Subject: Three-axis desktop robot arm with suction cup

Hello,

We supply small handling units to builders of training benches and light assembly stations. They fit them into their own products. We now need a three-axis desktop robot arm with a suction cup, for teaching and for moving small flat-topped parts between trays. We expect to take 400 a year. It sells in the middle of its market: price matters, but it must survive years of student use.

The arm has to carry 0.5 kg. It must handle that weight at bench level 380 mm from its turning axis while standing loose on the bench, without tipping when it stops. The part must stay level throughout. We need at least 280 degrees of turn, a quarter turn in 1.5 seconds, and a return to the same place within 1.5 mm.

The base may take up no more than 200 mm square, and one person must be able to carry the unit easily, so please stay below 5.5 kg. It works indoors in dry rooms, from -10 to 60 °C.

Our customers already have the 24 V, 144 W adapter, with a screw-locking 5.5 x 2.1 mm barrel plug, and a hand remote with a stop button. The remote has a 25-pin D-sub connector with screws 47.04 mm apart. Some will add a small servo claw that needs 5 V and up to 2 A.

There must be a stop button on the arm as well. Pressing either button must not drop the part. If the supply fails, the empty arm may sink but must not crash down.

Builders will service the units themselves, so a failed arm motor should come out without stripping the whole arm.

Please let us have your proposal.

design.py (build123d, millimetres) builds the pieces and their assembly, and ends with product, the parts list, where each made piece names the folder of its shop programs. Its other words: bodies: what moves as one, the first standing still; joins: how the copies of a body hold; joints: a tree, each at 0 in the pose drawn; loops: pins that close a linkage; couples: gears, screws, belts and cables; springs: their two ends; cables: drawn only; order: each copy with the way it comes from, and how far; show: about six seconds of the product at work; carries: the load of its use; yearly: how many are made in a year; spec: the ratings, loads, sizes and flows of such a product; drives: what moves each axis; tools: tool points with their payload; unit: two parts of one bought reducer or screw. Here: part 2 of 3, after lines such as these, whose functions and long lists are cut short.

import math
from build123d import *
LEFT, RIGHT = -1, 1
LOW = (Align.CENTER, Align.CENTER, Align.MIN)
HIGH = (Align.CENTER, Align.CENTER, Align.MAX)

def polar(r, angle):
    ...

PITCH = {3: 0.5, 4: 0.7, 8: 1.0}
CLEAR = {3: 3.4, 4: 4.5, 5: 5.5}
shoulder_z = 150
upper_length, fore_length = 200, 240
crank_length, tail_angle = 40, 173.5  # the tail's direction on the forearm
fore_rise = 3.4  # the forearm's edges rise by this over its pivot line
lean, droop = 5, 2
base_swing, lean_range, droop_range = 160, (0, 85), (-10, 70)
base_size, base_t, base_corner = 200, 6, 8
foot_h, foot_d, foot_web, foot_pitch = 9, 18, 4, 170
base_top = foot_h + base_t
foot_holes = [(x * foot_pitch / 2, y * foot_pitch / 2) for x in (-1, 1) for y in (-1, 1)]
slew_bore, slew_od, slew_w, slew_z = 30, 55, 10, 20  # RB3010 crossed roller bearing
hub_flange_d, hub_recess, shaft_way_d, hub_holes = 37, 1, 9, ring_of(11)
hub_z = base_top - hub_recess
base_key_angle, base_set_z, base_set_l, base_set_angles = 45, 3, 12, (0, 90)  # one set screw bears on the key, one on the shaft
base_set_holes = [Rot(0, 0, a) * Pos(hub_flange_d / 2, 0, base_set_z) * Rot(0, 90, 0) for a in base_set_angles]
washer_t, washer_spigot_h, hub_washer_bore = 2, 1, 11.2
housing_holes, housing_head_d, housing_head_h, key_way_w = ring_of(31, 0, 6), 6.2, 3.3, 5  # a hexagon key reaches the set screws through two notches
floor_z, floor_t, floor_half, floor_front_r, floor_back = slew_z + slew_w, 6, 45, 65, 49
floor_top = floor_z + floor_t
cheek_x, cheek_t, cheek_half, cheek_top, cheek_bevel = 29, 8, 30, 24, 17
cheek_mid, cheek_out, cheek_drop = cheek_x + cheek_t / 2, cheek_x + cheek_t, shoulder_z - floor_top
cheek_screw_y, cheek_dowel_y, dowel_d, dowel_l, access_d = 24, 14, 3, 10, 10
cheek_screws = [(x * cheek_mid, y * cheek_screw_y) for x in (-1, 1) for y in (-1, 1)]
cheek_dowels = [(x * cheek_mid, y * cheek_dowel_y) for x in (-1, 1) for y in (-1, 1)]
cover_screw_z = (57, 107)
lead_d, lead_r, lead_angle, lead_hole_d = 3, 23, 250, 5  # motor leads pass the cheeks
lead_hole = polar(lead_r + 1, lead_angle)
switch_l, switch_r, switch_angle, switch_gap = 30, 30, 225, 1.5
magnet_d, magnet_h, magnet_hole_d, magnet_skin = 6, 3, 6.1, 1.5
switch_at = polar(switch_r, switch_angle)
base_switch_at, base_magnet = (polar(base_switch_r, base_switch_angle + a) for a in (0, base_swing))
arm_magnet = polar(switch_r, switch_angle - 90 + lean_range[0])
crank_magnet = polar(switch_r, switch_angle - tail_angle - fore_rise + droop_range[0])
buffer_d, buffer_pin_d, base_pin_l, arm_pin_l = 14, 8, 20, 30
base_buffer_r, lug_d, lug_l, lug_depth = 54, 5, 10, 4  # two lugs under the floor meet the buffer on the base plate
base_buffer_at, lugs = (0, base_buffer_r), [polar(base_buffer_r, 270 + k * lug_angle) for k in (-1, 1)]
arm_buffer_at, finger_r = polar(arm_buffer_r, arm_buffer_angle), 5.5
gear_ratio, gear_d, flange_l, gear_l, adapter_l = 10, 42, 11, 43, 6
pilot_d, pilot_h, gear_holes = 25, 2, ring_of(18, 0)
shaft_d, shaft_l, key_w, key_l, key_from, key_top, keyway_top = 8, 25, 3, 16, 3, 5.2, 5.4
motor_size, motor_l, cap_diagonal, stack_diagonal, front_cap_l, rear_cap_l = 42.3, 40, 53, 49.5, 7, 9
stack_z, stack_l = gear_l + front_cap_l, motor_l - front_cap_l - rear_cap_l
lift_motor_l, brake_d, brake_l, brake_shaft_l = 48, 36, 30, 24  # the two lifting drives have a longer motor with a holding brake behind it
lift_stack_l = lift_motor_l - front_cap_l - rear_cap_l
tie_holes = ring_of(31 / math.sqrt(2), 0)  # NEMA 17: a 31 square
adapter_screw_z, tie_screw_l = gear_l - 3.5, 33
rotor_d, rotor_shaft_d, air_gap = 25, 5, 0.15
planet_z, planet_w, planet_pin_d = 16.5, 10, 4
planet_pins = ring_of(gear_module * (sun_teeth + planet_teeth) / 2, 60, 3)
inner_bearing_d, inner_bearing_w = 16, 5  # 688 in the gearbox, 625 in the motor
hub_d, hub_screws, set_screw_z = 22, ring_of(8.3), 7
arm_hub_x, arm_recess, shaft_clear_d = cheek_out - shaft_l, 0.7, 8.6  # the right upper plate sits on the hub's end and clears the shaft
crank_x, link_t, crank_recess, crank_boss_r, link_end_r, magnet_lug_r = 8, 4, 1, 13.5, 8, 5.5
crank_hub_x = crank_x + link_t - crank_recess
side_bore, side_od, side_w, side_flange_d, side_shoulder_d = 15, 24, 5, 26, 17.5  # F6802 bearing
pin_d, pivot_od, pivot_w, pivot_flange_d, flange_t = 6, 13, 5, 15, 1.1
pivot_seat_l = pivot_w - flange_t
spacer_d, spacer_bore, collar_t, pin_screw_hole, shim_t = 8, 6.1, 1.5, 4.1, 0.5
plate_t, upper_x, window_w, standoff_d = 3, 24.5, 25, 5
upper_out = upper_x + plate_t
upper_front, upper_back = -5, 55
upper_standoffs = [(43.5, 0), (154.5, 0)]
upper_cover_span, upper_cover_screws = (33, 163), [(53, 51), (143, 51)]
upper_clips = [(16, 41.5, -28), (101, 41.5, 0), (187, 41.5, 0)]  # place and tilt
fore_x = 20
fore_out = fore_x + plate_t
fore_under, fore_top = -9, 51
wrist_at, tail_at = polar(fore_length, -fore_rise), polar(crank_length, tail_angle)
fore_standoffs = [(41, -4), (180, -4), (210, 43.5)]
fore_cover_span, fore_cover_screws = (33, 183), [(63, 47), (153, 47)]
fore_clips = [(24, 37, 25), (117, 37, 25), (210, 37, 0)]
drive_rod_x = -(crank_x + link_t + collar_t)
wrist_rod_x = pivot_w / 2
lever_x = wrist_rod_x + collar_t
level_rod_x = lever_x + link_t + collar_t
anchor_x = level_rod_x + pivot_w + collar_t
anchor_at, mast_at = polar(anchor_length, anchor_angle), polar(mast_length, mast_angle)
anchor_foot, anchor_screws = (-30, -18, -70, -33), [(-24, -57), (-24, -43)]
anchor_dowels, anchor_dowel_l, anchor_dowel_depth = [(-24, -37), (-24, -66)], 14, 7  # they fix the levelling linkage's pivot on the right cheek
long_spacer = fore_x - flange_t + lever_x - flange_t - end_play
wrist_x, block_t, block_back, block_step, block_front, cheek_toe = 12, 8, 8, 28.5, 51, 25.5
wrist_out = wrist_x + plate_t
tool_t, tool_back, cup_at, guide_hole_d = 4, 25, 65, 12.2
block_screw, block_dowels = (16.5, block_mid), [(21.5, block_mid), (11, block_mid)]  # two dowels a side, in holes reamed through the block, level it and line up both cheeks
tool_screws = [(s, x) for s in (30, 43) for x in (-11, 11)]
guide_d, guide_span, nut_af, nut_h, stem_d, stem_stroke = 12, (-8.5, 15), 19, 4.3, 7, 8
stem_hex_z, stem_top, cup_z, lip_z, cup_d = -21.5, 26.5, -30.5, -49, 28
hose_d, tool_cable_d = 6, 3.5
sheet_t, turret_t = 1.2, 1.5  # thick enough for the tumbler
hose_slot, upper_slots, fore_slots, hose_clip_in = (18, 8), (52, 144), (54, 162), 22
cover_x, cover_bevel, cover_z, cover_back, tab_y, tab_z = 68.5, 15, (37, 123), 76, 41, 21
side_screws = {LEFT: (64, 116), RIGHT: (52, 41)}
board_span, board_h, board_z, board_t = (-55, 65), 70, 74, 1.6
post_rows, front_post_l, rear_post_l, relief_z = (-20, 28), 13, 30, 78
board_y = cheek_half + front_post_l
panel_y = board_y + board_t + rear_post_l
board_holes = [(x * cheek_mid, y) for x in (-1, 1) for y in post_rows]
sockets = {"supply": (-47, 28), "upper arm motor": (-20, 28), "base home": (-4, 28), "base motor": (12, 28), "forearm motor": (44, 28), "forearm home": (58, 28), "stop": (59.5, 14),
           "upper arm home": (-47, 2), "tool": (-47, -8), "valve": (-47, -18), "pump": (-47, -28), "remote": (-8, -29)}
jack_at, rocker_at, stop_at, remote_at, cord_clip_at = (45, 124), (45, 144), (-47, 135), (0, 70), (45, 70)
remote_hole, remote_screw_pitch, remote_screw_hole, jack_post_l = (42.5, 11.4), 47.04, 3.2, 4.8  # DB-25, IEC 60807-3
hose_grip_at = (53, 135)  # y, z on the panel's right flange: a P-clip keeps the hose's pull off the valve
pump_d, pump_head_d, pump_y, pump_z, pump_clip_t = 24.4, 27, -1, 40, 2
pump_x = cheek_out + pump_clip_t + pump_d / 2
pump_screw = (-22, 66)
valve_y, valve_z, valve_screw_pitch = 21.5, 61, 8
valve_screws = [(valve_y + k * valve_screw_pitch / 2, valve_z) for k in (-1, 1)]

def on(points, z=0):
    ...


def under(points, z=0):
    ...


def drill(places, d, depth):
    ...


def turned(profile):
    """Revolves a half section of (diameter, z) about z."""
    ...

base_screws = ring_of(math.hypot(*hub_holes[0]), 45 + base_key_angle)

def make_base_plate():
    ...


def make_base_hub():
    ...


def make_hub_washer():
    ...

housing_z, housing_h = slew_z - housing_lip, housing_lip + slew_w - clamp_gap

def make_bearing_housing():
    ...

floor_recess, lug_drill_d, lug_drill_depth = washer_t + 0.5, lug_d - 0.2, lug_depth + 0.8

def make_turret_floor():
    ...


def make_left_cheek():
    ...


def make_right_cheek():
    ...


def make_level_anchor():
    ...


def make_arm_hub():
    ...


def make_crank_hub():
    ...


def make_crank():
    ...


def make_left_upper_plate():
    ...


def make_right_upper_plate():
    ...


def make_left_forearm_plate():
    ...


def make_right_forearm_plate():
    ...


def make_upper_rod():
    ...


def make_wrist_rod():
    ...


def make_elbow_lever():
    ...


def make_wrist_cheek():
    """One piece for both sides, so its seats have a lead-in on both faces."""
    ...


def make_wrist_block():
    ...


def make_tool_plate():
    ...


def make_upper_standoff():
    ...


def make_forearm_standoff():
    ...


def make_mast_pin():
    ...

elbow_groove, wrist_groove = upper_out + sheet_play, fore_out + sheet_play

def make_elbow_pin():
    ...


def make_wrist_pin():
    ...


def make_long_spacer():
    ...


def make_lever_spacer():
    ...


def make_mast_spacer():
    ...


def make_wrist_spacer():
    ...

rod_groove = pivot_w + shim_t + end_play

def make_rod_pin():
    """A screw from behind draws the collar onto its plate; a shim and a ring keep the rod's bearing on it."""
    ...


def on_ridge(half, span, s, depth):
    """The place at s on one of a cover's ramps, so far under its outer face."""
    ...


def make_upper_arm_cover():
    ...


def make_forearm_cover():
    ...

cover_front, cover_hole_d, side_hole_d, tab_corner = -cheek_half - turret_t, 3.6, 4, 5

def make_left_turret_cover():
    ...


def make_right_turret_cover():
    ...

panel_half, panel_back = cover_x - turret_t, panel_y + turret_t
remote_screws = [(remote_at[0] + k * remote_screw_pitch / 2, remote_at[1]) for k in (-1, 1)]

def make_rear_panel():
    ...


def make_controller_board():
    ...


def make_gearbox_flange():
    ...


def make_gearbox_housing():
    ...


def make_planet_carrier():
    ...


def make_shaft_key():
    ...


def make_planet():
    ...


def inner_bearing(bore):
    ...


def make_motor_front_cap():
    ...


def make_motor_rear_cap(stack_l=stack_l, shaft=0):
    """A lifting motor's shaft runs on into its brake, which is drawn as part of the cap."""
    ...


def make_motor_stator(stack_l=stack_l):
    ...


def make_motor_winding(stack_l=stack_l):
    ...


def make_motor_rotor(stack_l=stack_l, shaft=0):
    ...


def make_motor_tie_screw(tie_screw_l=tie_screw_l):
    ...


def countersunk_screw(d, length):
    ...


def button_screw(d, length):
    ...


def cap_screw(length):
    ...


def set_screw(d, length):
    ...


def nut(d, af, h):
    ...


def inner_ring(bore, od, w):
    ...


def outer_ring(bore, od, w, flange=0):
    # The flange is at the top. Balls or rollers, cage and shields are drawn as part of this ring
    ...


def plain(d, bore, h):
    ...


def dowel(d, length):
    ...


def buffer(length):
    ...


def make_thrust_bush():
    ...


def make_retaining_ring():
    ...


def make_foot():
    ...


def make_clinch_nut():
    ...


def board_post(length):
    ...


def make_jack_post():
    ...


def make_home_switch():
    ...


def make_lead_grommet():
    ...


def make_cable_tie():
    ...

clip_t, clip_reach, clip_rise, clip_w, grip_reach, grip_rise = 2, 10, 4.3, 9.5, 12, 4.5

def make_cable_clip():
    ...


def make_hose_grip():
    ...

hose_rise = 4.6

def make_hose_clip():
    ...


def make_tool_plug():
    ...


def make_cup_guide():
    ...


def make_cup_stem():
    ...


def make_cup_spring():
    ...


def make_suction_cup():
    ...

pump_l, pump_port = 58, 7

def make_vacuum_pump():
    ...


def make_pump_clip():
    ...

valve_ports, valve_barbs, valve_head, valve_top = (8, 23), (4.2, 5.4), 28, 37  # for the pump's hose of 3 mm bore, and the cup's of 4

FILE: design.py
def make_air_valve():
    with BuildPart() as valve:
        with Locations((0, 0, -4)):
            Box(1, 15, 8, align=(Align.MIN, Align.CENTER, Align.MIN))
        with Locations((0, 0, 4)):
            Box(15, 15, 16, align=(Align.MIN, Align.CENTER, Align.MIN))
        with Locations((3, 0, 20)):
            Box(24, 11, valve_head - 20, align=(Align.MIN, Align.CENTER, Align.MIN))
        for x, d in zip(valve_ports, valve_barbs):
            with Locations((x, 0, valve_head)):
                Cylinder(d / 2 - 0.5, 3, align=LOW)
            with Locations((x, 0, valve_top), (x, 0, valve_top - 3)):
                Cone(d / 2, d / 2 - 0.55, 3, align=HIGH)
        drill(on([(x, 0) for x in valve_ports], valve_top), 2.2, 12)
        drill([Pos(1, k * valve_screw_pitch / 2, 0) * Rot(0, 90, 0) for k in (-1, 1)], CLEAR[3], 1)
    return valve.part


def make_supply_jack():
    """The plug's ring screws onto the outer collar."""
    with BuildPart() as jack:
        turned([(0, -13), (6.5, -13), (6.5, -8), (8, -8), (8, 0), (11, 0), (11, 2), (7.9, 2), (7.9, 6), (5.7, 6), (5.7, -3), (2.1, -3), (2.1, 4), (0, 4)])
    return jack.part


def make_power_switch():
    with BuildPart() as switch:
        Box(21, 15, 2, align=LOW)
        Box(19, 12.7, 11, align=HIGH)
        Box(7.8, 4.8, 17.1, align=HIGH)
        with BuildSketch(Plane.XZ):
            Polygon((-8.3, 2), (8.3, 2), (8.3, 5.1), (-8.3, 3.1), align=None)
        extrude(amount=5, both=True)
    return switch.part


def make_stop_button():
    with BuildPart() as button:
        turned([(0, -26), (13, -26), (13, -12), (16, -12), (16, 0), (18, 0), (18, 1), (17, 1.6), (13, 1.6), (13, 2), (0, 2)])
    return button.part


def make_remote_socket():
    with BuildPart() as socket:
        Box(53, 12.5, 3.5, align=HIGH)
        Box(40, 10.6, 9, align=HIGH)
        with BuildSketch() as shell:
            Trapezoid(38.4, 7.9, 80)
            fillet(shell.vertices(), 2)
        extrude(amount=6)
        drill(on([((k - 6) * 2.77, -1.42) for k in range(13)] + [((k - 5.5) * 2.77, 1.42) for k in range(12)], 6), 1.1, 4)
        drill(on([(k * remote_screw_pitch / 2, 0) for k in (-1, 1)]), 3, 3.5)
    return socket.part


# ---- Places. A link's frame has its first axis along the link and its second toward the link's back

def frame(origin, angle):
    return Plane(origin, x_dir=(0, -1, 0), z_dir=(-1, 0, 0)).location * Rot(0, 0, angle)


def spot(link, x, point=(0, 0)):
    return tuple((link * Pos(point[0], point[1], -x)).position)


def at(link, x, point=(0, 0), way=LEFT):
    """At x across the arm, with the piece's z pointing that way."""
    return link * Pos(point[0], point[1], -x) * Rot(90 + 90 * way, 0, 0)


def both(link, x, points=((0, 0),), inward=False):
    return [at(link, way * x, p, -way if inward else way) for way in (LEFT, RIGHT) for p in points]


SHOULDER = frame((0, 0, shoulder_z), 0)
UPPER = SHOULDER * Rot(0, 0, 90 - lean)
ELBOW = frame(spot(UPPER, 0, (upper_length, 0)), 0)
FORE = ELBOW * Rot(0, 0, fore_rise - droop)
WRIST = frame(spot(FORE, 0, wrist_at), 0)
CRANK = SHOULDER * Rot(0, 0, fore_rise - droop + tail_angle)
DRIVE_ROD = frame(spot(CRANK, 0, (crank_length, 0)), 90 - lean)
LEVEL_ROD = frame(spot(SHOULDER, 0, anchor_at), 90 - lean)
WRIST_ROD = frame(spot(ELBOW, 0, mast_at), -droop)
TOOL = Pos(spot(WRIST, 0)) * Rot(0, 0, -90)
CUP = TOOL * Pos(cup_at, 0, 0)
ARM_KEY, CRANK_KEY = UPPER * Rot(0, 0, -90), CRANK * Rot(0, 0, 180)
BOARD = Plane((0, board_y, board_z), x_dir=(-1, 0, 0), z_dir=(0, 1, 0)).location
HUB = Pos(0, 0, hub_z) * Rot(0, 0, base_key_angle)
FLIP, BACK = Rot(180, 0, 0), Rot(-90, 0, 0)

# Drives 1, 2 and 3: base, upper arm, forearm
drives = [Pos(0, 0, floor_top), at(SHOULDER, cheek_out, way=RIGHT), at(SHOULDER, -cheek_out) * Rot(0, 0, 90)]
outputs = [drives[0] * Rot(0, 0, base_key_angle), at(ARM_KEY, cheek_out, way=RIGHT), at(CRANK_KEY, -cheek_out)]
arm_hub_place, crank_hub_place = at(ARM_KEY, arm_hub_x, way=RIGHT), at(CRANK_KEY, -crank_hub_x)

# Rod pins 1 to 5, each with the thickness of its plate: crank, tail, anchor, lever's rear arm, lever's front arm
rod_pins = [(at(DRIVE_ROD, drive_rod_x), link_t), (at(FORE, collar_t - fore_x, tail_at, RIGHT), plate_t), (at(LEVEL_ROD, anchor_x - collar_t), link_t),
            (at(ELBOW, level_rod_x, anchor_at, RIGHT), link_t), (at(WRIST_ROD, wrist_rod_x), link_t)]
rods = [at(DRIVE_ROD, drive_rod_x), at(LEVEL_ROD, level_rod_x, way=RIGHT)]
UNDER_FLANGE = Pos(0, 0, pivot_seat_l - link_t)

# Pivot bearings 1 to 11: drive rod, level rod, wrist rod (two each), elbow lever, forearm plates, wrist cheeks
pivots = [*[place * Pos(s, 0, 0) for place in rods for s in (0, upper_length)], *[at(WRIST_ROD, wrist_rod_x, (s, 0)) for s in (0, fore_length)],
          at(ELBOW, lever_x + pivot_seat_l), *both(ELBOW, fore_x + pivot_seat_l, inward=True), *both(WRIST, wrist_x + pivot_seat_l, inward=True)]
side_bearing = at(SHOULDER, flange_t - side_w - upper_x, way=RIGHT)

switches = [Pos(*base_switch_at, base_top + switch_gap), at(SHOULDER, upper_out + switch_gap, switch_at, RIGHT), at(SHOULDER, -crank_x - link_t - switch_gap, switch_at)]
clips = [at(link, x, p, RIGHT) * Rot(0, 0, 180 - p[2]) for link, x, points in ((UPPER, upper_out, upper_clips), (FORE, fore_out, fore_clips)) for p in points]
clips.append(Plane((cheek_mid, cheek_half, relief_z), x_dir=(0, 0, -1), z_dir=(0, 1, 0)).location)  # relieves the tool cable's plug
clips.append(Plane((cord_clip_at[0], panel_back, cord_clip_at[1]), x_dir=(0, 0, 1), z_dir=(0, 1, 0)).location)  # holds the adapter's cord
hose_grip = Plane((panel_half - turret_t, *hose_grip_at), x_dir=(0, 0, -1), z_dir=(-1, 0, 0)).location
upper_cover_place, fore_cover_place = UPPER * Pos(0, upper_back, 0) * BACK, FORE * Pos(0, fore_top, 0) * BACK
arm_covers = [(upper_cover_place, upper_out, upper_cover_span, upper_slots), (fore_cover_place, fore_out, fore_cover_span, fore_slots)]
hose_clips = [place * on_ridge(half, span, s, sheet_t) * FLIP for place, half, span, slots in arm_covers for s in (slots[0] + hose_clip_in, slots[1] - hose_clip_in)]
plug_place = FORE * Pos(222, fore_clips[2][1] + clip_reach, -fore_out - clip_rise) * Rot(0, 90, 0)
posts = [(x, board_z + y) for x, y in board_holes]


def panel_place(point, y=panel_back):
    return Pos(point[0], y, point[1]) * BACK


if __name__ == "__main__":
    sunk_3x10, cap_3x5 = countersunk_screw(3, 10), cap_screw(5)
    sunk_4x10, sunk_4x12, sunk_4x16 = (countersunk_screw(4, length) for length in (10, 12, 16))
    button_3x5, button_3x10 = (button_screw(3, length) for length in (5, 10))
    button_4x10, button_4x16 = (button_screw(4, length) for length in (10, 16))
    thin_nut, magnet = nut(8, 13, 4), plain(magnet_d, 0, magnet_h)

    def each(places, piece):
        return [place * piece for place in places]

    assembly = Compound(children=[
        Pos(0, 0, foot_h) * make_base_plate(),  # Base plate-1
        *each(on(foot_holes), make_foot()),  # Foot
        *each(under(foot_holes, foot_h - foot_web), button_4x10),  # Foot screw
        Pos(*base_buffer_at, foot_h) * dowel(buffer_pin_d, base_pin_l),  # Base buffer pin-1
        Pos(*base_buffer_at, base_top) * buffer(base_pin_l - base_t),  # Base buffer-1
        HUB * make_base_hub(),  # Base hub-1
        *each(under(base_screws, foot_h), sunk_4x12),  # Base screw
        *each([HUB * hole * Pos(0, 0, r + base_set_l - hub_flange_d / 2) for hole, r in zip(base_set_holes, (key_top, shaft_d / 2))], set_screw(4, base_set_l)),  # Base set screw
        HUB * Pos(0, 0, floor_z - hub_z) * make_hub_washer(),  # Hub washer-1
        *each(on(base_screws, floor_z + washer_t), sunk_4x10),  # Hub washer screw
        Pos(0, 0, slew_z) * inner_ring(slew_bore, slew_od, slew_w),  # Base bearing inner ring-1
        Pos(0, 0, slew_z) * outer_ring(slew_bore, slew_od, slew_w),  # Base bearing outer ring-1
        Pos(0, 0, housing_z) * make_bearing_housing(),  # Bearing housing-1
        *each(under(housing_holes, housing_z + housing_head_h), cap_screw(16)),  # Housing screw
        *each(on(lugs, floor_z + lug_depth + 0.4 - lug_l), dowel(lug_d, lug_l)),  # Stop lug
        Pos(0, 0, floor_z) * make_turret_floor(),  # Turret floor-1
        at(SHOULDER, -cheek_out) * Rot(0, 180, 0) * make_left_cheek(),  # Left cheek-1
        at(SHOULDER, cheek_out) * make_right_cheek(),  # Right cheek-1
        *each(on(cheek_dowels, floor_z), dowel(dowel_d, dowel_l)),  # Cheek dowel
        at(SHOULDER, -cheek_out, arm_buffer_at, RIGHT) * dowel(buffer_pin_d, arm_pin_l),  # Arm buffer pin-1
        at(SHOULDER, -cheek_x, arm_buffer_at, RIGHT) * buffer(cheek_x - crank_x),  # Arm buffer-1
        at(SHOULDER, cheek_x, way=RIGHT) * make_thrust_bush(),  # Thrust bush-1
        *each(under(cheek_screws, floor_z), sunk_4x16),  # Cheek screw
        *each(under(gear_holes, floor_z + floor_recess), sunk_4x12),  # Base gearbox screw
        *each(both(SHOULDER, cheek_x, gear_holes, inward=True), sunk_4x16),  # Shoulder gearbox screw
        drives[0] * make_gearbox_flange(),  # Gearbox flange-1
        drives[0] * make_gearbox_housing(),  # Gearbox housing-1
        *each([drives[0] * Pos(0, 0, z) for z in (-1, flange_l - inner_bearing_w)], inner_bearing(shaft_d)),  # Gearbox bearing
        outputs[0] * make_planet_carrier(),  # Planet carrier-1
        *each([outputs[0] * p for p in on(planet_pins, planet_z)], make_planet()),  # Planet
        outputs[0] * make_shaft_key(),  # Shaft key-1
        drives[0] * make_motor_front_cap(),  # Motor front cap-1
        drives[0] * make_motor_stator(),  # Motor stator-1
        drives[0] * make_motor_winding(),  # Motor winding-1
        drives[0] * make_motor_rear_cap(),  # Motor rear cap-1
        *each([drives[0] * Pos(0, 0, z) for z in (gear_l - 2, gear_l + motor_l - 1 - inner_bearing_w)], inner_bearing(rotor_shaft_d)),  # Motor bearing
        *each([drives[0] * p for p in on(tie_holes, gear_l + motor_l - 2)], make_motor_tie_screw()),  # Motor tie screw
        *each([drives[0] * p for p in under(tie_holes, adapter_screw_z)], cap_screw(8)),  # Adapter screw
        drives[0] * make_motor_rotor(),  # Motor rotor-1
        *each(drives[1:], make_gearbox_flange()),  # Lifting gearbox flange
        *each(drives[1:], make_gearbox_housing()),  # Lifting gearbox housing
        *each([d * Pos(0, 0, z) for d in drives[1:] for z in (-1, flange_l - inner_bearing_w)], inner_bearing(shaft_d)),  # Lifting gearbox bearing
        *each(outputs[1:], make_planet_carrier()),  # Lifting planet carrier
        *each([d * p for d in outputs[1:] for p in on(planet_pins, planet_z)], make_planet()),  # Lifting planet
        *each(outputs[1:], make_shaft_key()),  # Lifting shaft key
        *each(drives[1:], make_motor_front_cap()),  # Lifting motor front cap
        *each(drives[1:], make_motor_stator(lift_stack_l)),  # Lifting motor stator
        *each(drives[1:], make_motor_winding(lift_stack_l)),  # Lifting motor winding
        *each(drives[1:], make_motor_rear_cap(lift_stack_l, brake_shaft_l)),  # Lifting motor rear cap
        *each([d * Pos(0, 0, z) for d in drives[1:] for z in (gear_l - 2, gear_l + lift_motor_l - 1 - inner_bearing_w)], inner_bearing(rotor_shaft_d)),  # Lifting motor bearing
        *each([d * p for d in drives[1:] for p in on(tie_holes, gear_l + lift_motor_l - 2)], make_motor_tie_screw(tie_screw_l + lift_motor_l - motor_l)),  # Lifting motor tie screw
        *each([d * p for d in drives[1:] for p in under(tie_holes, adapter_screw_z)], cap_screw(8)),  # Lifting adapter screw
        *each(drives[1:], make_motor_rotor(lift_stack_l, brake_shaft_l)),  # Lifting motor rotor
        *each([at(SHOULDER * Rot(0, 0, lead_angle), way * (cheek_out + flange_l / 2)) for way in (RIGHT, LEFT)], make_cable_tie()),  # Cable tie
        *each(both(SHOULDER, cheek_x, [lead_hole])[::-1], make_lead_grommet()),  # Lead grommet
        *each(switches, make_home_switch()),  # Home switch
        *each([Pos(*base_switch_at, floor_top), *both(SHOULDER, cheek_out, [switch_at])[::-1]], thin_nut),  # Switch nut
        *each([Pos(*base_magnet, base_top - magnet_skin - magnet_h), at(UPPER, upper_out, arm_magnet), at(CRANK, -crank_x - link_t, crank_magnet, RIGHT)], magnet),  # Home magnet
        at(SHOULDER, anchor_x, way=RIGHT) * make_level_anchor(),  # Level anchor-1
        *each([at(SHOULDER, cheek_out, p, RIGHT) for p in anchor_screws], button_4x16),  # Anchor screw
        *each([at(SHOULDER, cheek_x - anchor_dowel_depth, p, RIGHT) for p in anchor_dowels], dowel(dowel_d, anchor_dowel_l)),  # Anchor dowel
        arm_hub_place * make_arm_hub(),  # Arm hub-1
        *each([at(UPPER, upper_out, p, RIGHT) for p in hub_screws], sunk_3x10),  # Arm hub screw
        crank_hub_place * make_crank_hub(),  # Crank hub-1
        at(CRANK, -crank_x) * make_crank(),  # Crank-1
        *each([at(CRANK, -crank_x, p, RIGHT) for p in hub_screws], button_3x10),  # Crank screw
        *each([place * Pos(key_top + 5, 0, set_screw_z) * Rot(0, 90, 0) for place in (arm_hub_place, crank_hub_place)], set_screw(4, 5)),  # Hub set screw
        side_bearing * inner_ring(side_bore, side_od, side_w),  # Shoulder bearing inner ring-1
        side_bearing * outer_ring(side_bore, side_od, side_w, side_flange_d),  # Shoulder bearing outer ring-1
        at(UPPER, -upper_x) * make_left_upper_plate(),  # Left upper plate-1
        at(UPPER, upper_x, way=RIGHT) * make_right_upper_plate(),  # Right upper plate-1
        *each([at(UPPER, upper_x, p) for p in upper_standoffs], make_upper_standoff()),  # Upper standoff
        *each(both(UPPER, upper_out, upper_standoffs), sunk_3x10),  # Upper standoff screw
        upper_cover_place * make_upper_arm_cover(),  # Upper arm cover-1
        at(FORE, -fore_x) * make_left_forearm_plate(),  # Left forearm plate-1
        at(FORE, fore_x, way=RIGHT) * make_right_forearm_plate(),  # Right forearm plate-1
        *each([at(FORE, fore_x, p) for p in fore_standoffs], make_forearm_standoff()),  # Forearm standoff
        *each(both(FORE, fore_out, fore_standoffs), sunk_3x10),  # Forearm standoff screw
        fore_cover_place * make_forearm_cover(),  # Forearm cover-1
        *each(both(UPPER, upper_out + sheet_t, upper_cover_screws) + both(FORE, fore_out + sheet_t, fore_cover_screws), cap_3x5),  # Arm cover screw
        *each([place * UNDER_FLANGE for place in rods], make_upper_rod()),  # Upper rod
        at(WRIST_ROD, wrist_rod_x) * UNDER_FLANGE * make_wrist_rod(),  # Wrist rod-1
        at(ELBOW, lever_x + link_t) * make_elbow_lever(),  # Elbow lever-1
        *each(pivots, inner_ring(pin_d, pivot_od, pivot_w)),  # Pivot bearing inner ring
        *each(pivots, outer_ring(pin_d, pivot_od, pivot_w, pivot_flange_d)),  # Pivot bearing outer ring
        *each([place for place, _ in rod_pins], make_rod_pin()),  # Rod pin
        *each([place * Pos(0, 0, -collar_t - t) * FLIP for place, t in rod_pins], sunk_4x12),  # Rod screw, thread lock
        at(UPPER, 0, (upper_length, 0)) * make_elbow_pin(),  # Elbow pin-1
        at(WRIST, 0) * make_wrist_pin(),  # Wrist pin-1
        *each(both(ELBOW, elbow_groove) + both(WRIST, wrist_groove) + [place * Pos(0, 0, rod_groove) for place, _ in rod_pins], make_retaining_ring()),  # Retaining ring
        *each(both(ELBOW, fore_x + pivot_seat_l) + [place * Pos(0, 0, pivot_w) for place, _ in rod_pins], plain(spacer_d, spacer_bore, shim_t)),  # Shim
        *each([at(ELBOW, lever_x - flange_t), at(WRIST, long_spacer / 2)], make_long_spacer()),  # Long spacer
        at(ELBOW, lever_x + pivot_seat_l, way=RIGHT) * make_lever_spacer(),  # Lever spacer-1
        *each(both(WRIST, wrist_x + pivot_seat_l), make_wrist_spacer()),  # Wrist spacer
        *each([at(WRIST, x) for x in (-wrist_x, wrist_out)], make_wrist_cheek()),  # Wrist cheek
        at(WRIST, wrist_x, mast_at) * make_mast_pin(),  # Mast pin-1
        *each(both(WRIST, pivot_w / 2, [mast_at]), make_mast_spacer()),  # Mast spacer
        TOOL * Pos(0, 0, -tool_t / 2 - block_t) * make_wrist_block(),  # Wrist block-1
        *each(both(WRIST, wrist_out, block_dowels, inward=True), dowel(dowel_d, dowel_l)),  # Wrist dowel
        *each(both(WRIST, wrist_out, [block_screw, mast_at]), button_3x10),  # Wrist screw
        TOOL * Pos(0, 0, -tool_t / 2) * make_tool_plate(),  # Tool plate-1
        *each([TOOL * p for p in on(tool_screws, tool_t / 2)], cap_screw(12)),  # Tool screw
        CUP * make_cup_guide(),  # Cup guide-1
        *each([CUP * Pos(0, 0, z) * Rot(0, 0, 90) for z in (-tool_t / 2 - nut_h, tool_t / 2)], nut(guide_d, nut_af, nut_h)),  # Guide nut
        CUP * make_cup_stem(),  # Cup stem-1
        CUP * Pos(0, 0, stem_hex_z) * make_cup_spring(),  # Cup spring-1
        CUP * make_suction_cup(),  # Suction cup-1
        *each(clips, make_cable_clip()),  # Cable clip
        *each([place * Pos(0, 0, clip_t) for place in clips], button_3x5),  # Clip screw
        plug_place * make_tool_plug(),  # Tool plug-1
        *each(hose_clips, make_hose_clip()),  # Hose clip
        Pos(pump_x, pump_y, pump_z) * make_vacuum_pump(),  # Vacuum pump-1
        Pos(pump_x, pump_y, pump_screw[1]) * make_pump_clip(),  # Pump clip-1
        Pos(cheek_out + pump_clip_t, *pump_screw) * Rot(0, 90, 0) * button_4x10,  # Pump screw-1
        Pos(cheek_out, valve_y, valve_z) * make_air_valve(),  # Air valve-1
        *each([Pos(cheek_out + 1, *p) * Rot(0, 90, 0) for p in valve_screws], button_3x5),  # Valve screw
        *each([panel_place(p, cheek_half) for p in posts], board_post(front_post_l)),  # Front post
        BOARD * make_controller_board(),  # Controller board-1
        *each([panel_place(p, board_y + board_t) for p in posts], board_post(rear_post_l)),  # Rear post
        Pos() * make_rear_panel(),  # Rear panel-1
        *each([panel_place(p) for p in posts], button_3x5),  # Panel screw
        *each([*[Pos(way * (panel_half - turret_t), *side_screws[way]) * Rot(0, -90 * way, 0) for way in (LEFT, RIGHT)], panel_place(cord_clip_at, panel_y) * FLIP], make_clinch_nut()),  # Clinch nut
        hose_grip * make_hose_grip(),  # Hose grip-1
        hose_grip * Pos(0, 0, -turret_t) * FLIP * button_3x10,  # Hose grip screw-1
        hose_grip * Pos(0, 0, clip_t) * nut(3, 5.5, 2.4),  # Hose grip nut-1
        panel_place(jack_at) * make_supply_jack(),  # Supply jack-1
        panel_place(jack_at, panel_y) * FLIP * thin_nut,  # Jack nut-1
        panel_place(rocker_at) * make_power_switch(),  # Power switch-1
        panel_place(stop_at) * make_stop_button(),  # Stop button-1
        panel_place(stop_at, panel_y) * FLIP * nut(16, 19, 3),  # Stop button nut-1
        panel_place(remote_at, panel_y) * make_remote_socket(),  # Remote socket-1
        *each([panel_place(p) for p in remote_screws], make_jack_post()),  # Jack post
        Pos() * make_left_turret_cover(),  # Left turret cover-1
        Pos() * make_right_turret_cover(),  # Right turret cover-1
        *each([Pos(way * cheek_mid, cover_front, z) * Rot(90, 0, 0) for way in (LEFT, RIGHT) for z in cover_screw_z], cap_3x5),  # Front cover screw
        *each([Pos(way * cover_x, *side_screws[way]) * Rot(0, 90 * way, 0) for way in (LEFT, RIGHT)], button_3x5),  # Side cover screw
    ])


# ---- The product

def n(name, *numbers):
    return [f"{name}-{k}" for k in numbers or (1,)]


def upto(name, last, first=1):
    return n(name, *range(first, last + 1))


def made(name, material, finish, **more):
    return {name: {"folder": name.lower().replace(" ", "_"), "material": material, "finish": finish, **more}}


def thread(male, d, start, end, pitch=None):
    return {"male": male, "d": d, "pitch": pitch or PITCH[d], "from": list(start), "to": list(end)}


ALUMINIUM, BLACK, STEEL, WHITE, HOSE = "aluminium 6061-T6", "#18181b paint", "stainless steel", "#f4f5f8 paint", "#f2f2f2 rubber"
GEARED_MOTOR = "NEMA 17 stepper motor 24 V 1.7 A 0.4 N m with planetary gearbox 10:1"
LIFTING_MOTOR = "NEMA 17 stepper motor 24 V 2 A 0.59 N m with power-off brake 24 V 0.4 N m and planetary gearbox 10:1, 5 N m rated, 8 N m peak"
ROD_SCREW = "Rod screw, thread lock"
CUP_HOLDER = "spring-loaded suction cup holder M12x1, 8 mm stroke"


def bought(name, material, finish, grams, **more):
    return {"bought": name, "material": material, "finish": finish, "grams": grams, **more}


pieces = {}
for name in ("Base plate", "Bearing housing", "Hub washer", "Turret floor", "Left cheek", "Right cheek", "Level anchor", "Crank", "Left upper plate", "Right upper plate",
             "Left forearm plate", "Right forearm plate", "Upper rod", "Wrist rod", "Elbow lever", "Wrist cheek", "Wrist block", "Tool plate"):
    pieces |= made(name, ALUMINIUM, "#18181b anodised")
for name in ("Base hub", "Arm hub", "Crank hub"):
    pieces |= made(name, "steel C45", "blackened steel")
for name in ("Upper standoff", "Forearm standoff", "Mast pin", "Elbow pin", "Wrist pin", "Rod pin"):
    pieces |= made(name, "stainless steel 303", STEEL)
for name in ("Long spacer", "Lever spacer", "Mast spacer", "Wrist spacer"):
    pieces |= made(name, ALUMINIUM, "aluminium")
for name in ("Upper arm cover", "Forearm cover"):
    pieces |= made(name, "stainless steel 304", WHITE, inside=STEEL)
for name in ("Left turret cover", "Right turret cover"):
    pieces |= made(name, "aluminium 5052-H32", WHITE)
pieces |= made("Rear panel", "aluminium 5052-H32", WHITE, inside=BLACK)
pieces |= made("Controller board", "FR4", "black plastic")
for size, names in {
    "ISO10642 M3x10": ["Arm hub screw", "Upper standoff screw", "Forearm standoff screw"], "ISO10642 M4x10": ["Hub washer screw"],
    "ISO10642 M4x12": ["Base screw", "Base gearbox screw", ROD_SCREW], "ISO10642 M4x16": ["Cheek screw", "Shoulder gearbox screw"],
    "ISO7380 M3x5": ["Clip screw", "Valve screw", "Panel screw", "Side cover screw"],
    "ISO7380 M3x10": ["Crank screw", "Wrist screw", "Hose grip screw"], "ISO7380 M4x10": ["Foot screw", "Pump screw"], "ISO7380 M4x16": ["Anchor screw"],
    "ISO4762 M3x5": ["Arm cover screw", "Front cover screw"], "ISO4762 M3x12": ["Tool screw"], "ISO4762 M3x16": ["Housing screw"],
    "ISO4026 M4x12": ["Base set screw"], "ISO4026 M4x5": ["Hub set screw"], "ISO4035 M8x1": ["Switch nut", "Jack nut"], "ISO4032 M3": ["Hose grip nut"],
    "ISO2338 3x10": ["Cheek dowel", "Wrist dowel"], "ISO2338 3x14": ["Anchor dowel"], "ISO2338 5x10": ["Stop lug"], "ISO2338 8x20": ["Base buffer pin"],
    "MAGNET 6x3": ["Home magnet"],
}.items():
    pieces |= {name: {"bought": size, "finish": STEEL} for name in names}
post_threads = lambda length: [thread(True, 3, (0, 0, 0), (0, 0, -6)), thread(False, 3, (0, 0, length), (0, 0, length - 7))]
pieces |= {
    "Gearbox flange": bought(GEARED_MOTOR, "aluminium", "aluminium", 36, threads=[thread(False, 4, (*p, 0), (*p, flange_l - 1)) for p in gear_holes]),
    "Gearbox housing": bought(GEARED_MOTOR, "steel", BLACK, 150),
    "Gearbox bearing": bought(GEARED_MOTOR, "steel", "steel", 4),
    "Planet carrier": bought(GEARED_MOTOR, "steel", "steel", 41),
    "Planet": bought(GEARED_MOTOR, "steel", "steel", 11),
    "Shaft key": bought(GEARED_MOTOR, "steel", "steel", 1),
    "Motor front cap": bought(GEARED_MOTOR, "aluminium", BLACK, 20),
    "Motor stator": bought(GEARED_MOTOR, "steel", "#232328 paint", 125),
    "Motor winding": bought(GEARED_MOTOR, "copper", "copper", 36),
    "Motor rear cap": bought(GEARED_MOTOR, "aluminium", BLACK, 28),
    "Motor bearing": bought(GEARED_MOTOR, "steel", "steel", 5),
    "Motor tie screw": bought(GEARED_MOTOR, "steel", STEEL, 2),
    "Adapter screw": bought(GEARED_MOTOR, "steel", "blackened steel", 0.8),
    "Motor rotor": bought(GEARED_MOTOR, "steel", "steel", 72),
    "Base bearing inner ring": bought("crossed roller bearing RB3010 30x55x10, preloaded", "steel", "steel", 40),
    "Base bearing outer ring": bought("crossed roller bearing RB3010 30x55x10, preloaded", "steel", "steel", 80),
    "Shoulder bearing inner ring": bought("flanged ball bearing F6802-ZZ 15x24x5", "steel", "steel", 2.8),
    "Shoulder bearing outer ring": bought("flanged ball bearing F6802-ZZ 15x24x5", "steel", "steel", 5.5),
    "Pivot bearing inner ring": bought("flanged ball bearing F686-ZZ 6x13x5", "steel", STEEL, 0.9),
    "Pivot bearing outer ring": bought("flanged ball bearing F686-ZZ 6x13x5", "steel", STEEL, 2.1),
    "Retaining ring": bought("circlip DIN 471 6x0.7", "spring steel", STEEL, 0.2, flexible=True),
    "Shim": bought("shim washer 6x8x0.5", "stainless steel", STEEL, 0.1),
    "Thrust bush": bought("flanged plain bush 22x25x4.5", "acetal (POM)", "black plastic", 1.2),

    "Arm buffer pin": {"bought": "ISO2338 8x30", "finish": "blackened steel"},
    "Arm buffer": bought("polyurethane buffer sleeve 8x14x21, 90 Shore A", "rubber", "black rubber", 2.7),
    "Base buffer": bought("polyurethane buffer sleeve 8x14x14, 90 Shore A", "rubber", "black rubber", 1.8),
    "Foot": bought("rubber foot 18x9 with steel washer", "rubber", "black rubber", 2.5),
    "Home switch": bought("Hall proximity home switch M8x1, NPN, 5 to 24 V", "brass", "nickel", 9, threads=[thread(True, 8, (0, 0, 0), (0, 0, switch_l - 1))]),
    "Cable tie": bought("cable tie 4.6x200", "PA6", "white plastic", 1, flexible=True),
    "Lead grommet": bought("rubber sleeve grommet 5x8", "rubber", "black rubber", 0.2),
    "Cable clip": bought("nylon cable clip 3.6", "PA6", "#e4e4ea plastic", 0.4),
    "Hose grip": bought("nylon P-clip 6", "PA6", "#e4e4ea plastic", 0.6),
    "Hose clip": bought("self-adhesive hose clip 6", "PA6", "#d8d8dc plastic", 0.6),
    "Tool plug": bought("JST SM 3-pole plug, 3 A", "PA6", "black plastic", 1),
    "Cup guide": bought(CUP_HOLDER, "brass", "nickel", 14, threads=[thread(True, guide_d, (0, 0, guide_span[0]), (0, 0, guide_span[1]), 1)]),
    "Cup stem": bought(CUP_HOLDER, "brass", "nickel", 22),
    "Cup spring": bought(CUP_HOLDER, "spring steel", STEEL, 0.5),
    "Guide nut": bought("thin nut M12x1", "brass", "nickel", 7, threads=[thread(False, guide_d, (0, 0, 0), (0, 0, nut_h), 1)]),
    "Suction cup": bought("bellows suction cup 28 mm", "silicone", "#f0f0f0 rubber", 3.5),
    "Vacuum pump": bought("diaphragm vacuum pump 24 V 0.15 A, -55 kPa, non-return valve in its inlet", "steel", "zinc steel", 65),
    "Pump clip": bought("rubber-lined P-clip DIN 3016 24x9", "steel", "black rubber", 7),
    "Air valve": bought("3/2 solenoid air valve 24 V 0.08 A, open at rest", "steel", "zinc steel", 16),
    "Clinch nut": {"bought": "CLINCH M3", "material": "stainless steel 303", "finish": STEEL},
    "Front post": bought("hexagon spacer M3x13, male and female", "brass", "brass", 2.8, threads=post_threads(front_post_l)),
    "Rear post": bought("hexagon spacer M3x30, male and female", "brass", "brass", 6.3, threads=post_threads(rear_post_l)),
    "Jack post": bought("D-sub jack post, M3 stud, 4-40 UNC inside", "brass", "nickel", 0.8, threads=[thread(True, 3, (0, 0, 0), (0, 0, -5))]),
    "Supply jack": bought("screw-locking DC panel jack 5.5x2.1, 24 V 7.5 A", "brass", "nickel", 4, threads=[thread(True, 8, (0, 0, 0), (0, 0, -8))]),
    "Power switch": {"bought": "SWITCH rocker"},
    "Stop button": bought("stop button 16 mm, flat head, latching, normally closed, 24 V 5 A", "PA6", "red plastic", 9, threads=[thread(True, 16, (0, 0, 0), (0, 0, -12), 1)]),
    "Stop button nut": bought("panel nut M16x1", "PA6", "black plastic", 1, threads=[thread(False, 16, (0, 0, 0), (0, 0, 3), 1)]),
    "Remote socket": bought("D-sub socket DB-25 with M3 inserts", "steel", "nickel", 12, threads=[thread(False, 3, (k * remote_screw_pitch / 2, 0, 0), (k * remote_screw_pitch / 2, 0, -3.5)) for k in (-1, 1)]),
}


lifting_grams = {"Motor stator": 175, "Motor winding": 50, "Motor rear cap": 178, "Motor tie screw": 2.5, "Motor rotor": 100}  # the rest weighs the same
pieces |= {f"Lifting {name.lower()}": {**piece, "bought": LIFTING_MOTOR, "grams": lifting_grams.get(name, piece["grams"])} for name, piece in pieces.items() if piece.get("bought") == GEARED_MOTOR}


def of_drive(name, k, each=1):
    """The base has its own geared motor; the two lifting drives are alike."""
    name, k = (name, 1) if k == 1 else (f"Lifting {name.lower()}", k - 1)
    return upto(name, each * k, each * (k - 1) + 1)


def output(k):
    return of_drive("Planet carrier", k) + of_drive("Planet", k, 3) + of_drive("Shaft key", k)


def case(k):
    return [c for name, each in (("Gearbox flange", 1), ("Gearbox housing", 1), ("Gearbox bearing", 2), ("Motor front cap", 1), ("Motor stator", 1), ("Motor winding", 1), ("Motor rear cap", 1), ("Motor bearing", 2), ("Motor tie screw", 4), ("Adapter screw", 4))
            for c in of_drive(name, k, each)]


def geared_motor(k):
    return case(k) + output(k) + of_drive("Motor rotor", k)


def rod_pin(*numbers):
    return [c for k in numbers for c in n("Rod pin", k) + n(ROD_SCREW, k) + n("Shim", k + 2) + n("Retaining ring", k + 4)]


INNER, OUTER = "Pivot bearing inner ring", "Pivot bearing outer ring"
bodies = {
    "base": n("Base plate") + upto("Foot", 4) + upto("Foot screw", 4) + n("Base hub") + upto("Base screw", 4) + upto("Base set screw", 2) + n("Hub washer") + upto("Hub washer screw", 4)
    + n("Base bearing inner ring") + n("Home magnet") + n("Base buffer pin") + n("Base buffer") + output(1),
    "turret": n("Turret floor") + n("Base bearing outer ring") + n("Bearing housing") + upto("Housing screw", 6) + upto("Stop lug", 2) + n("Left cheek") + n("Right cheek") + upto("Cheek dowel", 4)
    + n("Arm buffer pin") + n("Arm buffer") + n("Thrust bush") + upto("Anchor dowel", 2) + n("Hose grip") + n("Hose grip screw") + n("Hose grip nut")
    + upto("Cheek screw", 4) + upto("Base gearbox screw", 4) + upto("Shoulder gearbox screw", 8) + case(1) + case(2) + case(3) + upto("Cable tie", 2) + upto("Lead grommet", 2) + upto("Home switch", 3) + upto("Switch nut", 3)
    + n("Level anchor") + upto("Anchor screw", 2) + rod_pin(3) + n(INNER, 3) + n("Vacuum pump") + n("Pump clip") + n("Pump screw") + n("Air valve") + upto("Valve screw", 2) + n("Cable clip", 7, 8) + n("Clip screw", 7, 8) + upto("Front post", 4)
    + n("Controller board") + upto("Rear post", 4) + n("Rear panel") + upto("Panel screw", 4) + upto("Clinch nut", 3) + n("Supply jack") + n("Jack nut") + n("Power switch") + n("Stop button")
    + n("Stop button nut") + n("Remote socket") + upto("Jack post", 2) + n("Left turret cover") + n("Right turret cover") + upto("Front cover screw", 4) + upto("Side cover screw", 2),
    "upper arm": n("Left upper plate") + n("Right upper plate") + n("Arm hub") + upto("Arm hub screw", 4) + n("Hub set screw") + output(2) + n("Shoulder bearing outer ring") + n("Home magnet", 2)
    + upto("Upper standoff", 2) + upto("Upper standoff screw", 4) + n("Upper arm cover") + upto("Arm cover screw", 4) + n("Elbow pin") + upto("Retaining ring", 2) + upto("Shim", 2) + n("Long spacer")
    + n("Lever spacer") + n(INNER, 7, 8, 9) + upto("Cable clip", 3) + upto("Clip screw", 3) + upto("Hose clip", 2),
    "crank": n("Crank") + n("Crank hub") + upto("Crank screw", 4) + n("Hub set screw", 2) + output(3) + n("Shoulder bearing inner ring") + n("Home magnet", 3) + rod_pin(1) + n(INNER, 1),
    "forearm": n("Left forearm plate") + n("Right forearm plate") + upto("Forearm standoff", 3) + upto("Forearm standoff screw", 6) + n("Forearm cover") + upto("Arm cover screw", 8, 5) + n(OUTER, 8, 9)
    + rod_pin(2) + n(INNER, 2, 10, 11) + n("Wrist pin") + n("Retaining ring", 3, 4) + n("Long spacer", 2) + upto("Wrist spacer", 2) + upto("Cable clip", 6, 4) + upto("Clip screw", 6, 4)
    + n("Tool plug") + n("Hose clip", 3, 4),
    "wrist": n("Wrist block") + upto("Wrist cheek", 2) + upto("Wrist screw", 4) + upto("Wrist dowel", 4) + n("Mast pin") + upto("Mast spacer", 2) + n(INNER, 6) + n(OUTER, 10, 11) + n("Tool plate") + upto("Tool screw", 4)
    + n("Cup guide") + upto("Guide nut", 2) + n("Cup spring"),
    "cup": n("Cup stem") + n("Suction cup"),
    "drive rod": n("Upper rod") + n(OUTER, 1, 2),
    "level rod": n("Upper rod", 2) + n(OUTER, 3, 4),
    "wrist rod": n("Wrist rod") + n(OUTER, 5, 6),
    "elbow lever": n("Elbow lever") + n(OUTER, 7) + rod_pin(4, 5) + n(INNER, 4, 5),
    "base rotor": of_drive("Motor rotor", 1), "upper arm rotor": of_drive("Motor rotor", 2), "forearm rotor": of_drive("Motor rotor", 3),
}
pivot_seats = n("Upper rod", 1, 1, 2, 2) + n("Wrist rod", 1, 1) + n("Elbow lever") + n("Left forearm plate") + n("Right forearm plate") + n("Wrist cheek", 1, 2)

X, UP, DOWN, FRONT, REAR, FROM_LEFT, FROM_RIGHT = [1, 0, 0], [0, 0, 1], [0, 0, -1], [0, -1, 0], [0, 1, 0], [-1, 0, 0], [1, 0, 0]


def toward(place, way):
    return tuple((place * Pos(*way)).position - place.position)


def hinge(name, parent, child, place, axis=X, **more):
    return {"name": name, "type": "hinge", "on": parent, "moves": child, "at": list(place), "axis": axis, **more}


def put(copies, way=None, travel=25, **more):
    return {"put": copies, **({"from": list(way), "travel": travel} if way else {}), **more}


def group(name, *steps):
    return {"group": name, "steps": list(steps)}


def bearing(k, way):
    return put(n(INNER, k) + n(OUTER, k), way, 10)


def retain(k, way):
    return put(n("Shim", k + 2), way, 10), put(n("Retaining ring", k + 4), way, 10)


def shoulder_side(name, plate, k, screws, way, first=(), last=()):
    inward = [-v for v in way]
    return group(name, put(n(plate)), *[put(n(piece), inward, 35) for piece in first], put(geared_motor(k), way, 35), put(screws + n("Lead grommet", k - 1), inward), put(n("Cable tie", k - 1), in_place="tied"),
                 put(n("Home switch", k), inward, 35), put(n("Switch nut", k), way, 30), *[put(n(piece), inward, 35) for piece in last])


def cable(d, finish, *points):
    """Points are (body, place) or (body, place, direction); without one, the cable runs as its neighbours lie."""
    last = len(points) - 1
    ways = [p[2] if len(p) > 2 else sum(((Vector(points[j + 1][1]) - Vector(points[j][1])).normalized() for j in (k - 1, k) if 0 <= j < last), Vector()) for k, p in enumerate(points)]
    return {"d": d, "finish": finish, "through": [[p[0], list(p[1]), list(Vector(w).normalized())] for p, w in zip(points, ways)]}


def turret(*points):
    return [("turret", p[:3], *p[3:]) for p in points]


board_face, plug_top = board_y + board_t, board_y + board_t + 10


def socket_at(name, shift=0):
    return shift - sockets[name][0], board_z + sockets[name][1]


def socket(name, shift=0):
    """The end of a lead, in its keyed plug on the board."""
    x, z = socket_at(name, shift)
    return turret((x, plug_top, z, FRONT), (x, board_face + 1, z, FRONT))


def round_board(x, z, name):
    """A lead passes the board's edge at x, z and turns back into its socket."""
    a, b = socket_at(name)
    return turret((x, board_y + 3, z, REAR), (x, plug_top, z, REAR), ((x + a) / 2, plug_top + math.dist((x, z), (a, b)) / 2, (z + b) / 2, (a - x, 0, b - z))) + socket(name)


def backward(points):
    return [(p[0], p[1], [-v for v in p[2]]) if len(p) > 2 else p for p in reversed(points)]


def through_clip(body, k):
    return [(body, tuple((clips[k] * Pos(x, clip_reach, clip_rise)).position), toward(clips[k], (-1, 0, 0))) for x in (5, -5)]


def under_cover(body, k):
    """The hose dives through one slot of an arm cover, runs through two clips and comes up through the other."""
    cover, half, span, slots = arm_covers[k]
    dive, rise = [(body, tuple((cover * on_ridge(half, span, s, sheet_t / 2)).position), toward(cover * on_ridge(half, span, s, 0), (1, 0, slope))) for s, slope in zip(slots, (-0.62, 0.62))]
    return [dive, *[(body, tuple((clip * Pos(0, 0, hose_rise)).position), toward(clip, X)) for clip in hose_clips[2 * k:2 * k + 2]], rise]


def motor_lead(way):
    inward, (y, z) = [-way, 0, 0], (-polar(lead_r, lead_angle)[0], shoulder_z + polar(lead_r, lead_angle)[1])
    plug = polar(motor_size / 2 + 2.5, 225)
    return turret((way * (cheek_out + stack_z + lift_stack_l), -plug[0], shoulder_z + plug[1], inward), (way * 76, -plug[0], shoulder_z + plug[1], inward), (way * 41, y, z, inward),
                  *[(way * x, -lead_hole[0], shoulder_z + lead_hole[1], inward) for x in (cheek_out, cheek_x - 2)])


def service_loop(name, shift, x, y, low):
    """A lead of the rear panel hangs down behind the board at x, so that the panel can be held open."""
    a, b = socket_at(name, shift)
    up = (x + a) / 2 + math.copysign(8, a - x)
    return turret((x, y, b + 8, DOWN), (x, y, low + abs(up - x) / 2, DOWN), ((x + up) / 2, y, low, (up - x, 0, 0)), (up, y, low + abs(up - x) / 2, UP), ((up + a) / 2, y, b - 14)) + socket(name, shift)


cup_y, cup_level = CUP.position.Y, CUP.position.Z
valve_port = lambda k, z: (cheek_out + valve_ports[k], valve_y, valve_z + z)
through_grip = [(*(hose_grip * Pos(x, grip_reach, grip_rise)).position, UP) for x in (5, -5)]

product = {
    "name": "Three-axis desktop robot arm with suction cup",
    "yearly": 400,
    "pieces": pieces,
    "bodies": bodies,
    # Bearings are pressed in with retaining compound; the screws of drives and linkage go in with medium thread lock
    "joins": [
        *[[f"{OUTER}-{k + 1}", plate, "press"] for k, plate in enumerate(pivot_seats)],
        ["Base bearing inner ring-1", "Base hub-1", "press"], ["Base bearing outer ring-1", "Bearing housing-1", "press"],
        ["Shoulder bearing outer ring-1", "Left upper plate-1", "press"], ["Shoulder bearing inner ring-1", "Crank hub-1", "press"],
        *[[pin, "Turret floor-1", "press"] for pin in upto("Cheek dowel", 4) + upto("Stop lug", 2)],
        *[[pin, "Level anchor-1", "press"] for pin in upto("Anchor dowel", 2)], *[[pin, "Wrist block-1", "press"] for pin in upto("Wrist dowel", 4)],
        ["Base buffer pin-1", "Base plate-1", "press"], ["Base buffer-1", "Base buffer pin-1", "press"],
        ["Arm buffer pin-1", "Left cheek-1", "press"], ["Arm buffer-1", "Arm buffer pin-1", "press"], ["Thrust bush-1", "Right cheek-1", "press"],
        *[[clinch, "Rear panel-1", "press"] for clinch in upto("Clinch nut", 3)],
        ["Home magnet-1", "Base plate-1", "glue"], ["Home magnet-2", "Right upper plate-1", "glue"], ["Home magnet-3", "Crank-1", "glue"],
        *[[f"Hose clip-{k + 1}", cover, "glue"] for k, cover in enumerate(n("Upper arm cover", 1, 1) + n("Forearm cover", 1, 1))],
        ["Cable tie-1", "Lifting gearbox flange-1", "tie"], ["Cable tie-2", "Lifting gearbox flange-2", "tie"], ["Lead grommet-1", "Right cheek-1", "press"], ["Lead grommet-2", "Left cheek-1", "press"],
        ["Suction cup-1", "Cup stem-1", "snap"],  # its soft neck is stretched over the stem's barb
        ["Vacuum pump-1", "Pump clip-1", "clamp"], ["Power switch-1", "Rear panel-1", "snap"],
    ],
    "joints": [
        hinge("base", "base", "turret", (0, 0, slew_z + slew_w / 2), UP, range=[-base_swing, base_swing]),
        # The links pass each other while lean minus droop is 70 degrees or less, so at every forearm angle up to a lean of 60.
        hinge("shoulder", "turret", "upper arm", spot(SHOULDER, 0), range=[a - lean for a in lean_range], after={"forearm": 25}),
        hinge("forearm", "turret", "crank", spot(SHOULDER, -crank_hub_x), range=[a - droop for a in droop_range]),
        hinge("elbow", "upper arm", "forearm", spot(ELBOW, 0)),
        hinge("wrist", "forearm", "wrist", spot(WRIST, 0)),
        hinge("crank pin", "crank", "drive rod", spot(DRIVE_ROD, drive_rod_x - pivot_w / 2)),
        hinge("anchor pin", "turret", "level rod", spot(LEVEL_ROD, level_rod_x + pivot_w / 2)),
        hinge("lever pivot", "upper arm", "elbow lever", spot(ELBOW, lever_x + link_t / 2)),
        hinge("lever pin", "elbow lever", "wrist rod", spot(WRIST_ROD, 0)),
        {"name": "cup stroke", "type": "slide", "on": "wrist", "moves": "cup", "at": list(CUP.position), "axis": UP, "range": [0, stem_stroke]},
        *[hinge(name, "turret", name, (place * Pos(0, 0, stack_z + stack_l / 2)).position, axis) for name, place, axis in zip(("base rotor", "upper arm rotor", "forearm rotor"), drives, (UP, X, X))],
    ],
    "loops": [
        {"between": ["drive rod", "forearm"], "at": list(spot(FORE, drive_rod_x - pivot_w / 2, tail_at)), "axis": X},
        {"between": ["level rod", "elbow lever"], "at": list(spot(ELBOW, level_rod_x + pivot_w / 2, anchor_at)), "axis": X},
        {"between": ["wrist rod", "wrist"], "at": list(spot(WRIST, 0, mast_at)), "axis": X},
    ],
    "couples": [{"follows": rotor, "drive": joint, "ratio": sense * gear_ratio, "between": of_drive("Motor rotor", k) + of_drive("Planet carrier", k), "unit": True}
                for k, rotor, joint, sense in ((1, "base rotor", "base", -1), (2, "upper arm rotor", "shoulder", 1), (3, "forearm rotor", "forearm", 1))],
    "springs": [{"copy": "Cup spring-1", "from": ["wrist", [0, cup_y, cup_level + guide_span[0]]], "to": ["cup", [0, cup_y, cup_level + stem_hex_z]]}],
    "drives": [{"joint": joint, "by": of_drive("Motor stator", k) + of_drive("Motor rotor", k), "rated": rated, "peak": peak, "speed": speed, "brake": k > 1}
               for k, joint, rated, peak, speed in ((1, "base", 3, 3.6, 90), (2, "shoulder", 4.4, 5.3, 60), (3, "forearm", 4.4, 5.3, 60))],
    "carries": [{"on": ["Cup stem-1"], "newtons": 5}],
    "tools": [{"on": "Suction cup-1", "at": [0, cup_y, cup_level + lip_z], "payload_kg": 0.5}],
    # Rails. 24 V, 6 A from the external adapter: screw-locked jack, power switch, fuse F1 (5 A), then drivers A1 to A3 (3 A at most), pump, valve, brakes (0.33 A each) and regulators.
    #   5 V, 1 A from U2: home switches, and the remote behind the 0.5 A limiter U8. 3.3 V, 0.1 A from U3: controller U1, gates U7 and the drivers' logic.
    #   Tool rail, 5 V, 2 A from U6 through fuse F2: the tool plug alone.
    #   All electrics turn with the turret. The adapter's cord is clipped to the rear panel and, like the remote's, hangs in a loop behind it.
    # Base, upper arm and forearm motors (1.7, 2 and 2 A rms a phase): drivers A1, A2, A3, each by four thin-walled wires of 0.2 mm2 in a sleeve, with two more for a lifting motor's brake. No encoders.
    #   The shoulder leads are threaded through their grommets before their contacts are pushed into the plugs.
    # Stop loop: the panel's button in series with the mushroom button of the remote, which lies outside the arm's sweep. When it opens, U1 ramps the axes down
    #   and U7 then cuts the drivers' step pulses. The motors hold the arm and the cup its part; closing the loop starts nothing.
    # Power cut: the lifting motors' brakes close and hold the arm, and the valve leaves the cup joined to the pump's non-return valve.
    #   U1 opens the brakes through Q3 only while the drivers hold the motors, and lets them close as soon as the 24 V rail sags.
    # Home switches: three-core leads to inputs of U1; the upper arm is homed first, then forearm and base. Pump (0.15 A) and valve (0.08 A): Q1 and Q2, two-core leads.
    # Tool plug: 5 V, ground and a servo pulse, by the black cable along the arm, from a latching socket that takes no other lead. Remote socket: 5 V, ground, a serial pair and the stop loop.
    # Air: cup, stem, hose, valve, pump. At rest the valve joins the cup to the pump, which has a non-return valve in its inlet; switched on, it vents the cup.
    # Hose and tool cable each have a loop behind the shoulder and another at the elbow, for the joints' travel; the hose is gripped on the turret and slides in the arms' clips.
    "cables": [
        cable(hose_d, HOSE, *turret((*valve_port(1, valve_head + 1), UP), (*valve_port(1, valve_top), UP), *through_grip, (63, 39, 164), (60, 54, 186), (44, 75, 191), (18, 79, 188)),
              *under_cover("upper arm", 0), ("upper arm", spot(UPPER, 0, (210, 87)), toward(UPPER, X)), ("forearm", spot(FORE, 0, (-8, 91)), toward(FORE, X)),
              *under_cover("forearm", 1), ("forearm", spot(FORE, 0, (208, 95)), toward(FORE, (1, 0.7, 0))),
              ("wrist", spot(WRIST, 0, (cup_at - 3, 92)), (0, -0.25, -1)), ("cup", (0, cup_y, cup_level + stem_top - 7), DOWN)),
        cable(5, HOSE, *turret((pump_x, pump_y - pump_port, pump_z + pump_l + 1, UP), (pump_x, pump_y - pump_port, pump_z + pump_l + 6, UP), (48, 7, 119, (-0.2, 1, 0)), (*valve_port(0, valve_top + 6), DOWN),
                               (*valve_port(0, valve_head + 1), DOWN))),
        cable(tool_cable_d, "black rubber", *backward(round_board(60.5, 82, "tool")), *turret((54, 34, 75), (34, 34.5, 61.5, FROM_LEFT)), *through_clip("turret", 6),
              *turret((23, 35, 108, UP), (16, 46, 129), (-7, 56, 131, (-1, 0.3, 0)), (-20, 63, 143, (0, 0.3, 1)), (-7, 68, 155, X), (17, 67, 150)),
              *through_clip("upper arm", 0), ("upper arm", spot(UPPER, 31.5, (53, 45))), *through_clip("upper arm", 1), ("upper arm", spot(UPPER, 31.5, (143, 56.5))), *through_clip("upper arm", 2),
              ("upper arm", spot(ELBOW, 46, (-46, 19))), ("upper arm", spot(ELBOW, 69, (-27, 22)), FRONT), ("forearm", spot(ELBOW, 48, (-9, 26))), ("forearm", spot(ELBOW, 33, (-1, 38))),
              *through_clip("forearm", 3), ("forearm", spot(FORE, 27.5, (63, 41))), *through_clip("forearm", 4), ("forearm", spot(FORE, 27.5, (153, 52.5))), *through_clip("forearm", 5),
              ("forearm", tuple(plug_place.position), toward(FORE, X))),
        cable(lead_d, "black rubber", *motor_lead(RIGHT), *turret((12, 22, 124, REAR)), *round_board(12, 120, "upper arm motor")),
        cable(lead_d, "black rubber", *motor_lead(LEFT), *turret((-17, 18, 122.3, (0, 1, -0.2))), *round_board(-27, 116, "forearm motor")),
        cable(lead_d, "black rubber", *turret((*polar(motor_size / 2 + 2.5, 135), floor_top + stack_z + stack_l, DOWN), (-14, 26.5, 100, (0.3, 1, 0)), (-11, 36.3, 110, UP)), *round_board(-8, 120, "base motor")),
        cable(2.5, "black rubber", *turret((*base_switch_at, base_top + switch_gap + switch_l, UP), (4, 37, 90, UP), (4, 37, 109, UP)), *round_board(4, 118, "base home")),
        cable(2.5, "black rubber", *turret((upper_out + switch_gap + switch_l, -switch_at[0], shoulder_z + switch_at[1], X), (66.5, 26, 135), (58, 31, 141, FROM_LEFT), (46, 34, 128, DOWN), (46, 36, 104, DOWN),
                                           (54, 36, 92)), *round_board(60.5, 90, "upper arm home")),
        cable(2.5, "black rubber", *turret((-crank_x - link_t - switch_gap - switch_l, -switch_at[0], shoulder_z + switch_at[1], FROM_LEFT), (-55, 32, 122)), *round_board(-56, 118, "forearm home")),
        cable(2, "red rubber", *turret((pump_x + 5, pump_y + 12, pump_z + 3, REAR)), *round_board(60.5, 47, "pump")),
        cable(2, "red rubber", *turret((cheek_out + 15, valve_y, valve_z + 8, X), (60.5, 31, 65)), *round_board(60.5, 60, "valve")),
        cable(1.8, "red rubber", *turret((jack_at[0] + 2, panel_back - 13, jack_at[1], FRONT), (jack_at[0] + 3, 50, 134, UP), (rocker_at[0] + 3, panel_back - 17, rocker_at[1], REAR))),
        cable(1.8, "red rubber", *turret((rocker_at[0] - 3, panel_back - 17, rocker_at[1], FRONT), (37, 51, 137), (31, 58, 127)), *service_loop("supply", 2, 24, 70, 58)),
        cable(1.8, "black rubber", *turret((jack_at[0] - 2, panel_back - 13, jack_at[1], FRONT), (36, 55.5, 122), (29, 61, 118)), *service_loop("supply", -2, 27, 67.5, 62)),
        *[cable(1.8, "red rubber", *turret((stop_at[0] + k, panel_back - 26, stop_at[1], FRONT), (k - 45, 43, 128.5, DOWN), (k - 43, 51, 121.5, REAR), (k - 43, 62, 118.5)), *service_loop("stop", -k, k - 43, 69 + k, 56 - k))
          for k in (-1.25, 1.25)],
        cable(3.5, "black rubber", *turret((remote_at[0], panel_y - 7, remote_at[1] + 5.3, UP), (-13, 67, 89, FROM_LEFT), (-26, 66, 74, DOWN), (-17, 67, 54), (-4, 66, 46.5, (1, 0, -0.2))), *socket("remote")),
    ],
    # The arm is stacked on its left plate, one rigid link a step, and every spacer goes onto a pin that already stands. The hubs' set screws are tightened once the floor has fixed the cheeks.
    # All leads are plugged in from behind, with the board on its posts and the rear panel held open on its own leads. The tool plug hangs on its cable
    "order": [
        group("drive rod", put(n("Upper rod")), bearing(1, FROM_LEFT), bearing(2, FROM_LEFT), put(n("Rod pin"), FROM_RIGHT), *retain(1, FROM_LEFT)),
        group("level rod", put(n("Upper rod", 2)), bearing(3, FROM_RIGHT), bearing(4, FROM_RIGHT), put(n("Rod pin", 3), FROM_RIGHT), *retain(3, FROM_LEFT)),
        group("wrist rod", put(n("Wrist rod")), bearing(5, FROM_LEFT), bearing(6, FROM_LEFT), put(n("Rod pin", 5), FROM_RIGHT), *retain(5, FROM_LEFT)),
        group("elbow lever", put(n("Elbow lever")), bearing(7, FROM_LEFT), put(n(ROD_SCREW, 4), FROM_LEFT), put(n("Rod pin", 4), FROM_RIGHT)),
        group("anchor", put(n("Level anchor")), put(upto("Anchor dowel", 2), FROM_RIGHT)),
        group("crank", put(n("Crank")), put(n("Home magnet", 3), FROM_LEFT)),
        group("wrist block", put(n("Wrist block")), put(n("Wrist dowel", 1, 2), FROM_LEFT), put(n("Wrist dowel", 3, 4), FROM_RIGHT)),
        group("left wrist side", put(n("Wrist cheek")), bearing(10, FROM_RIGHT), put(["@wrist block"], FROM_RIGHT), put(n("Mast pin"), FROM_RIGHT), put(upto("Wrist screw", 2), FROM_LEFT), put(n("Mast spacer"), FROM_RIGHT, 30)),
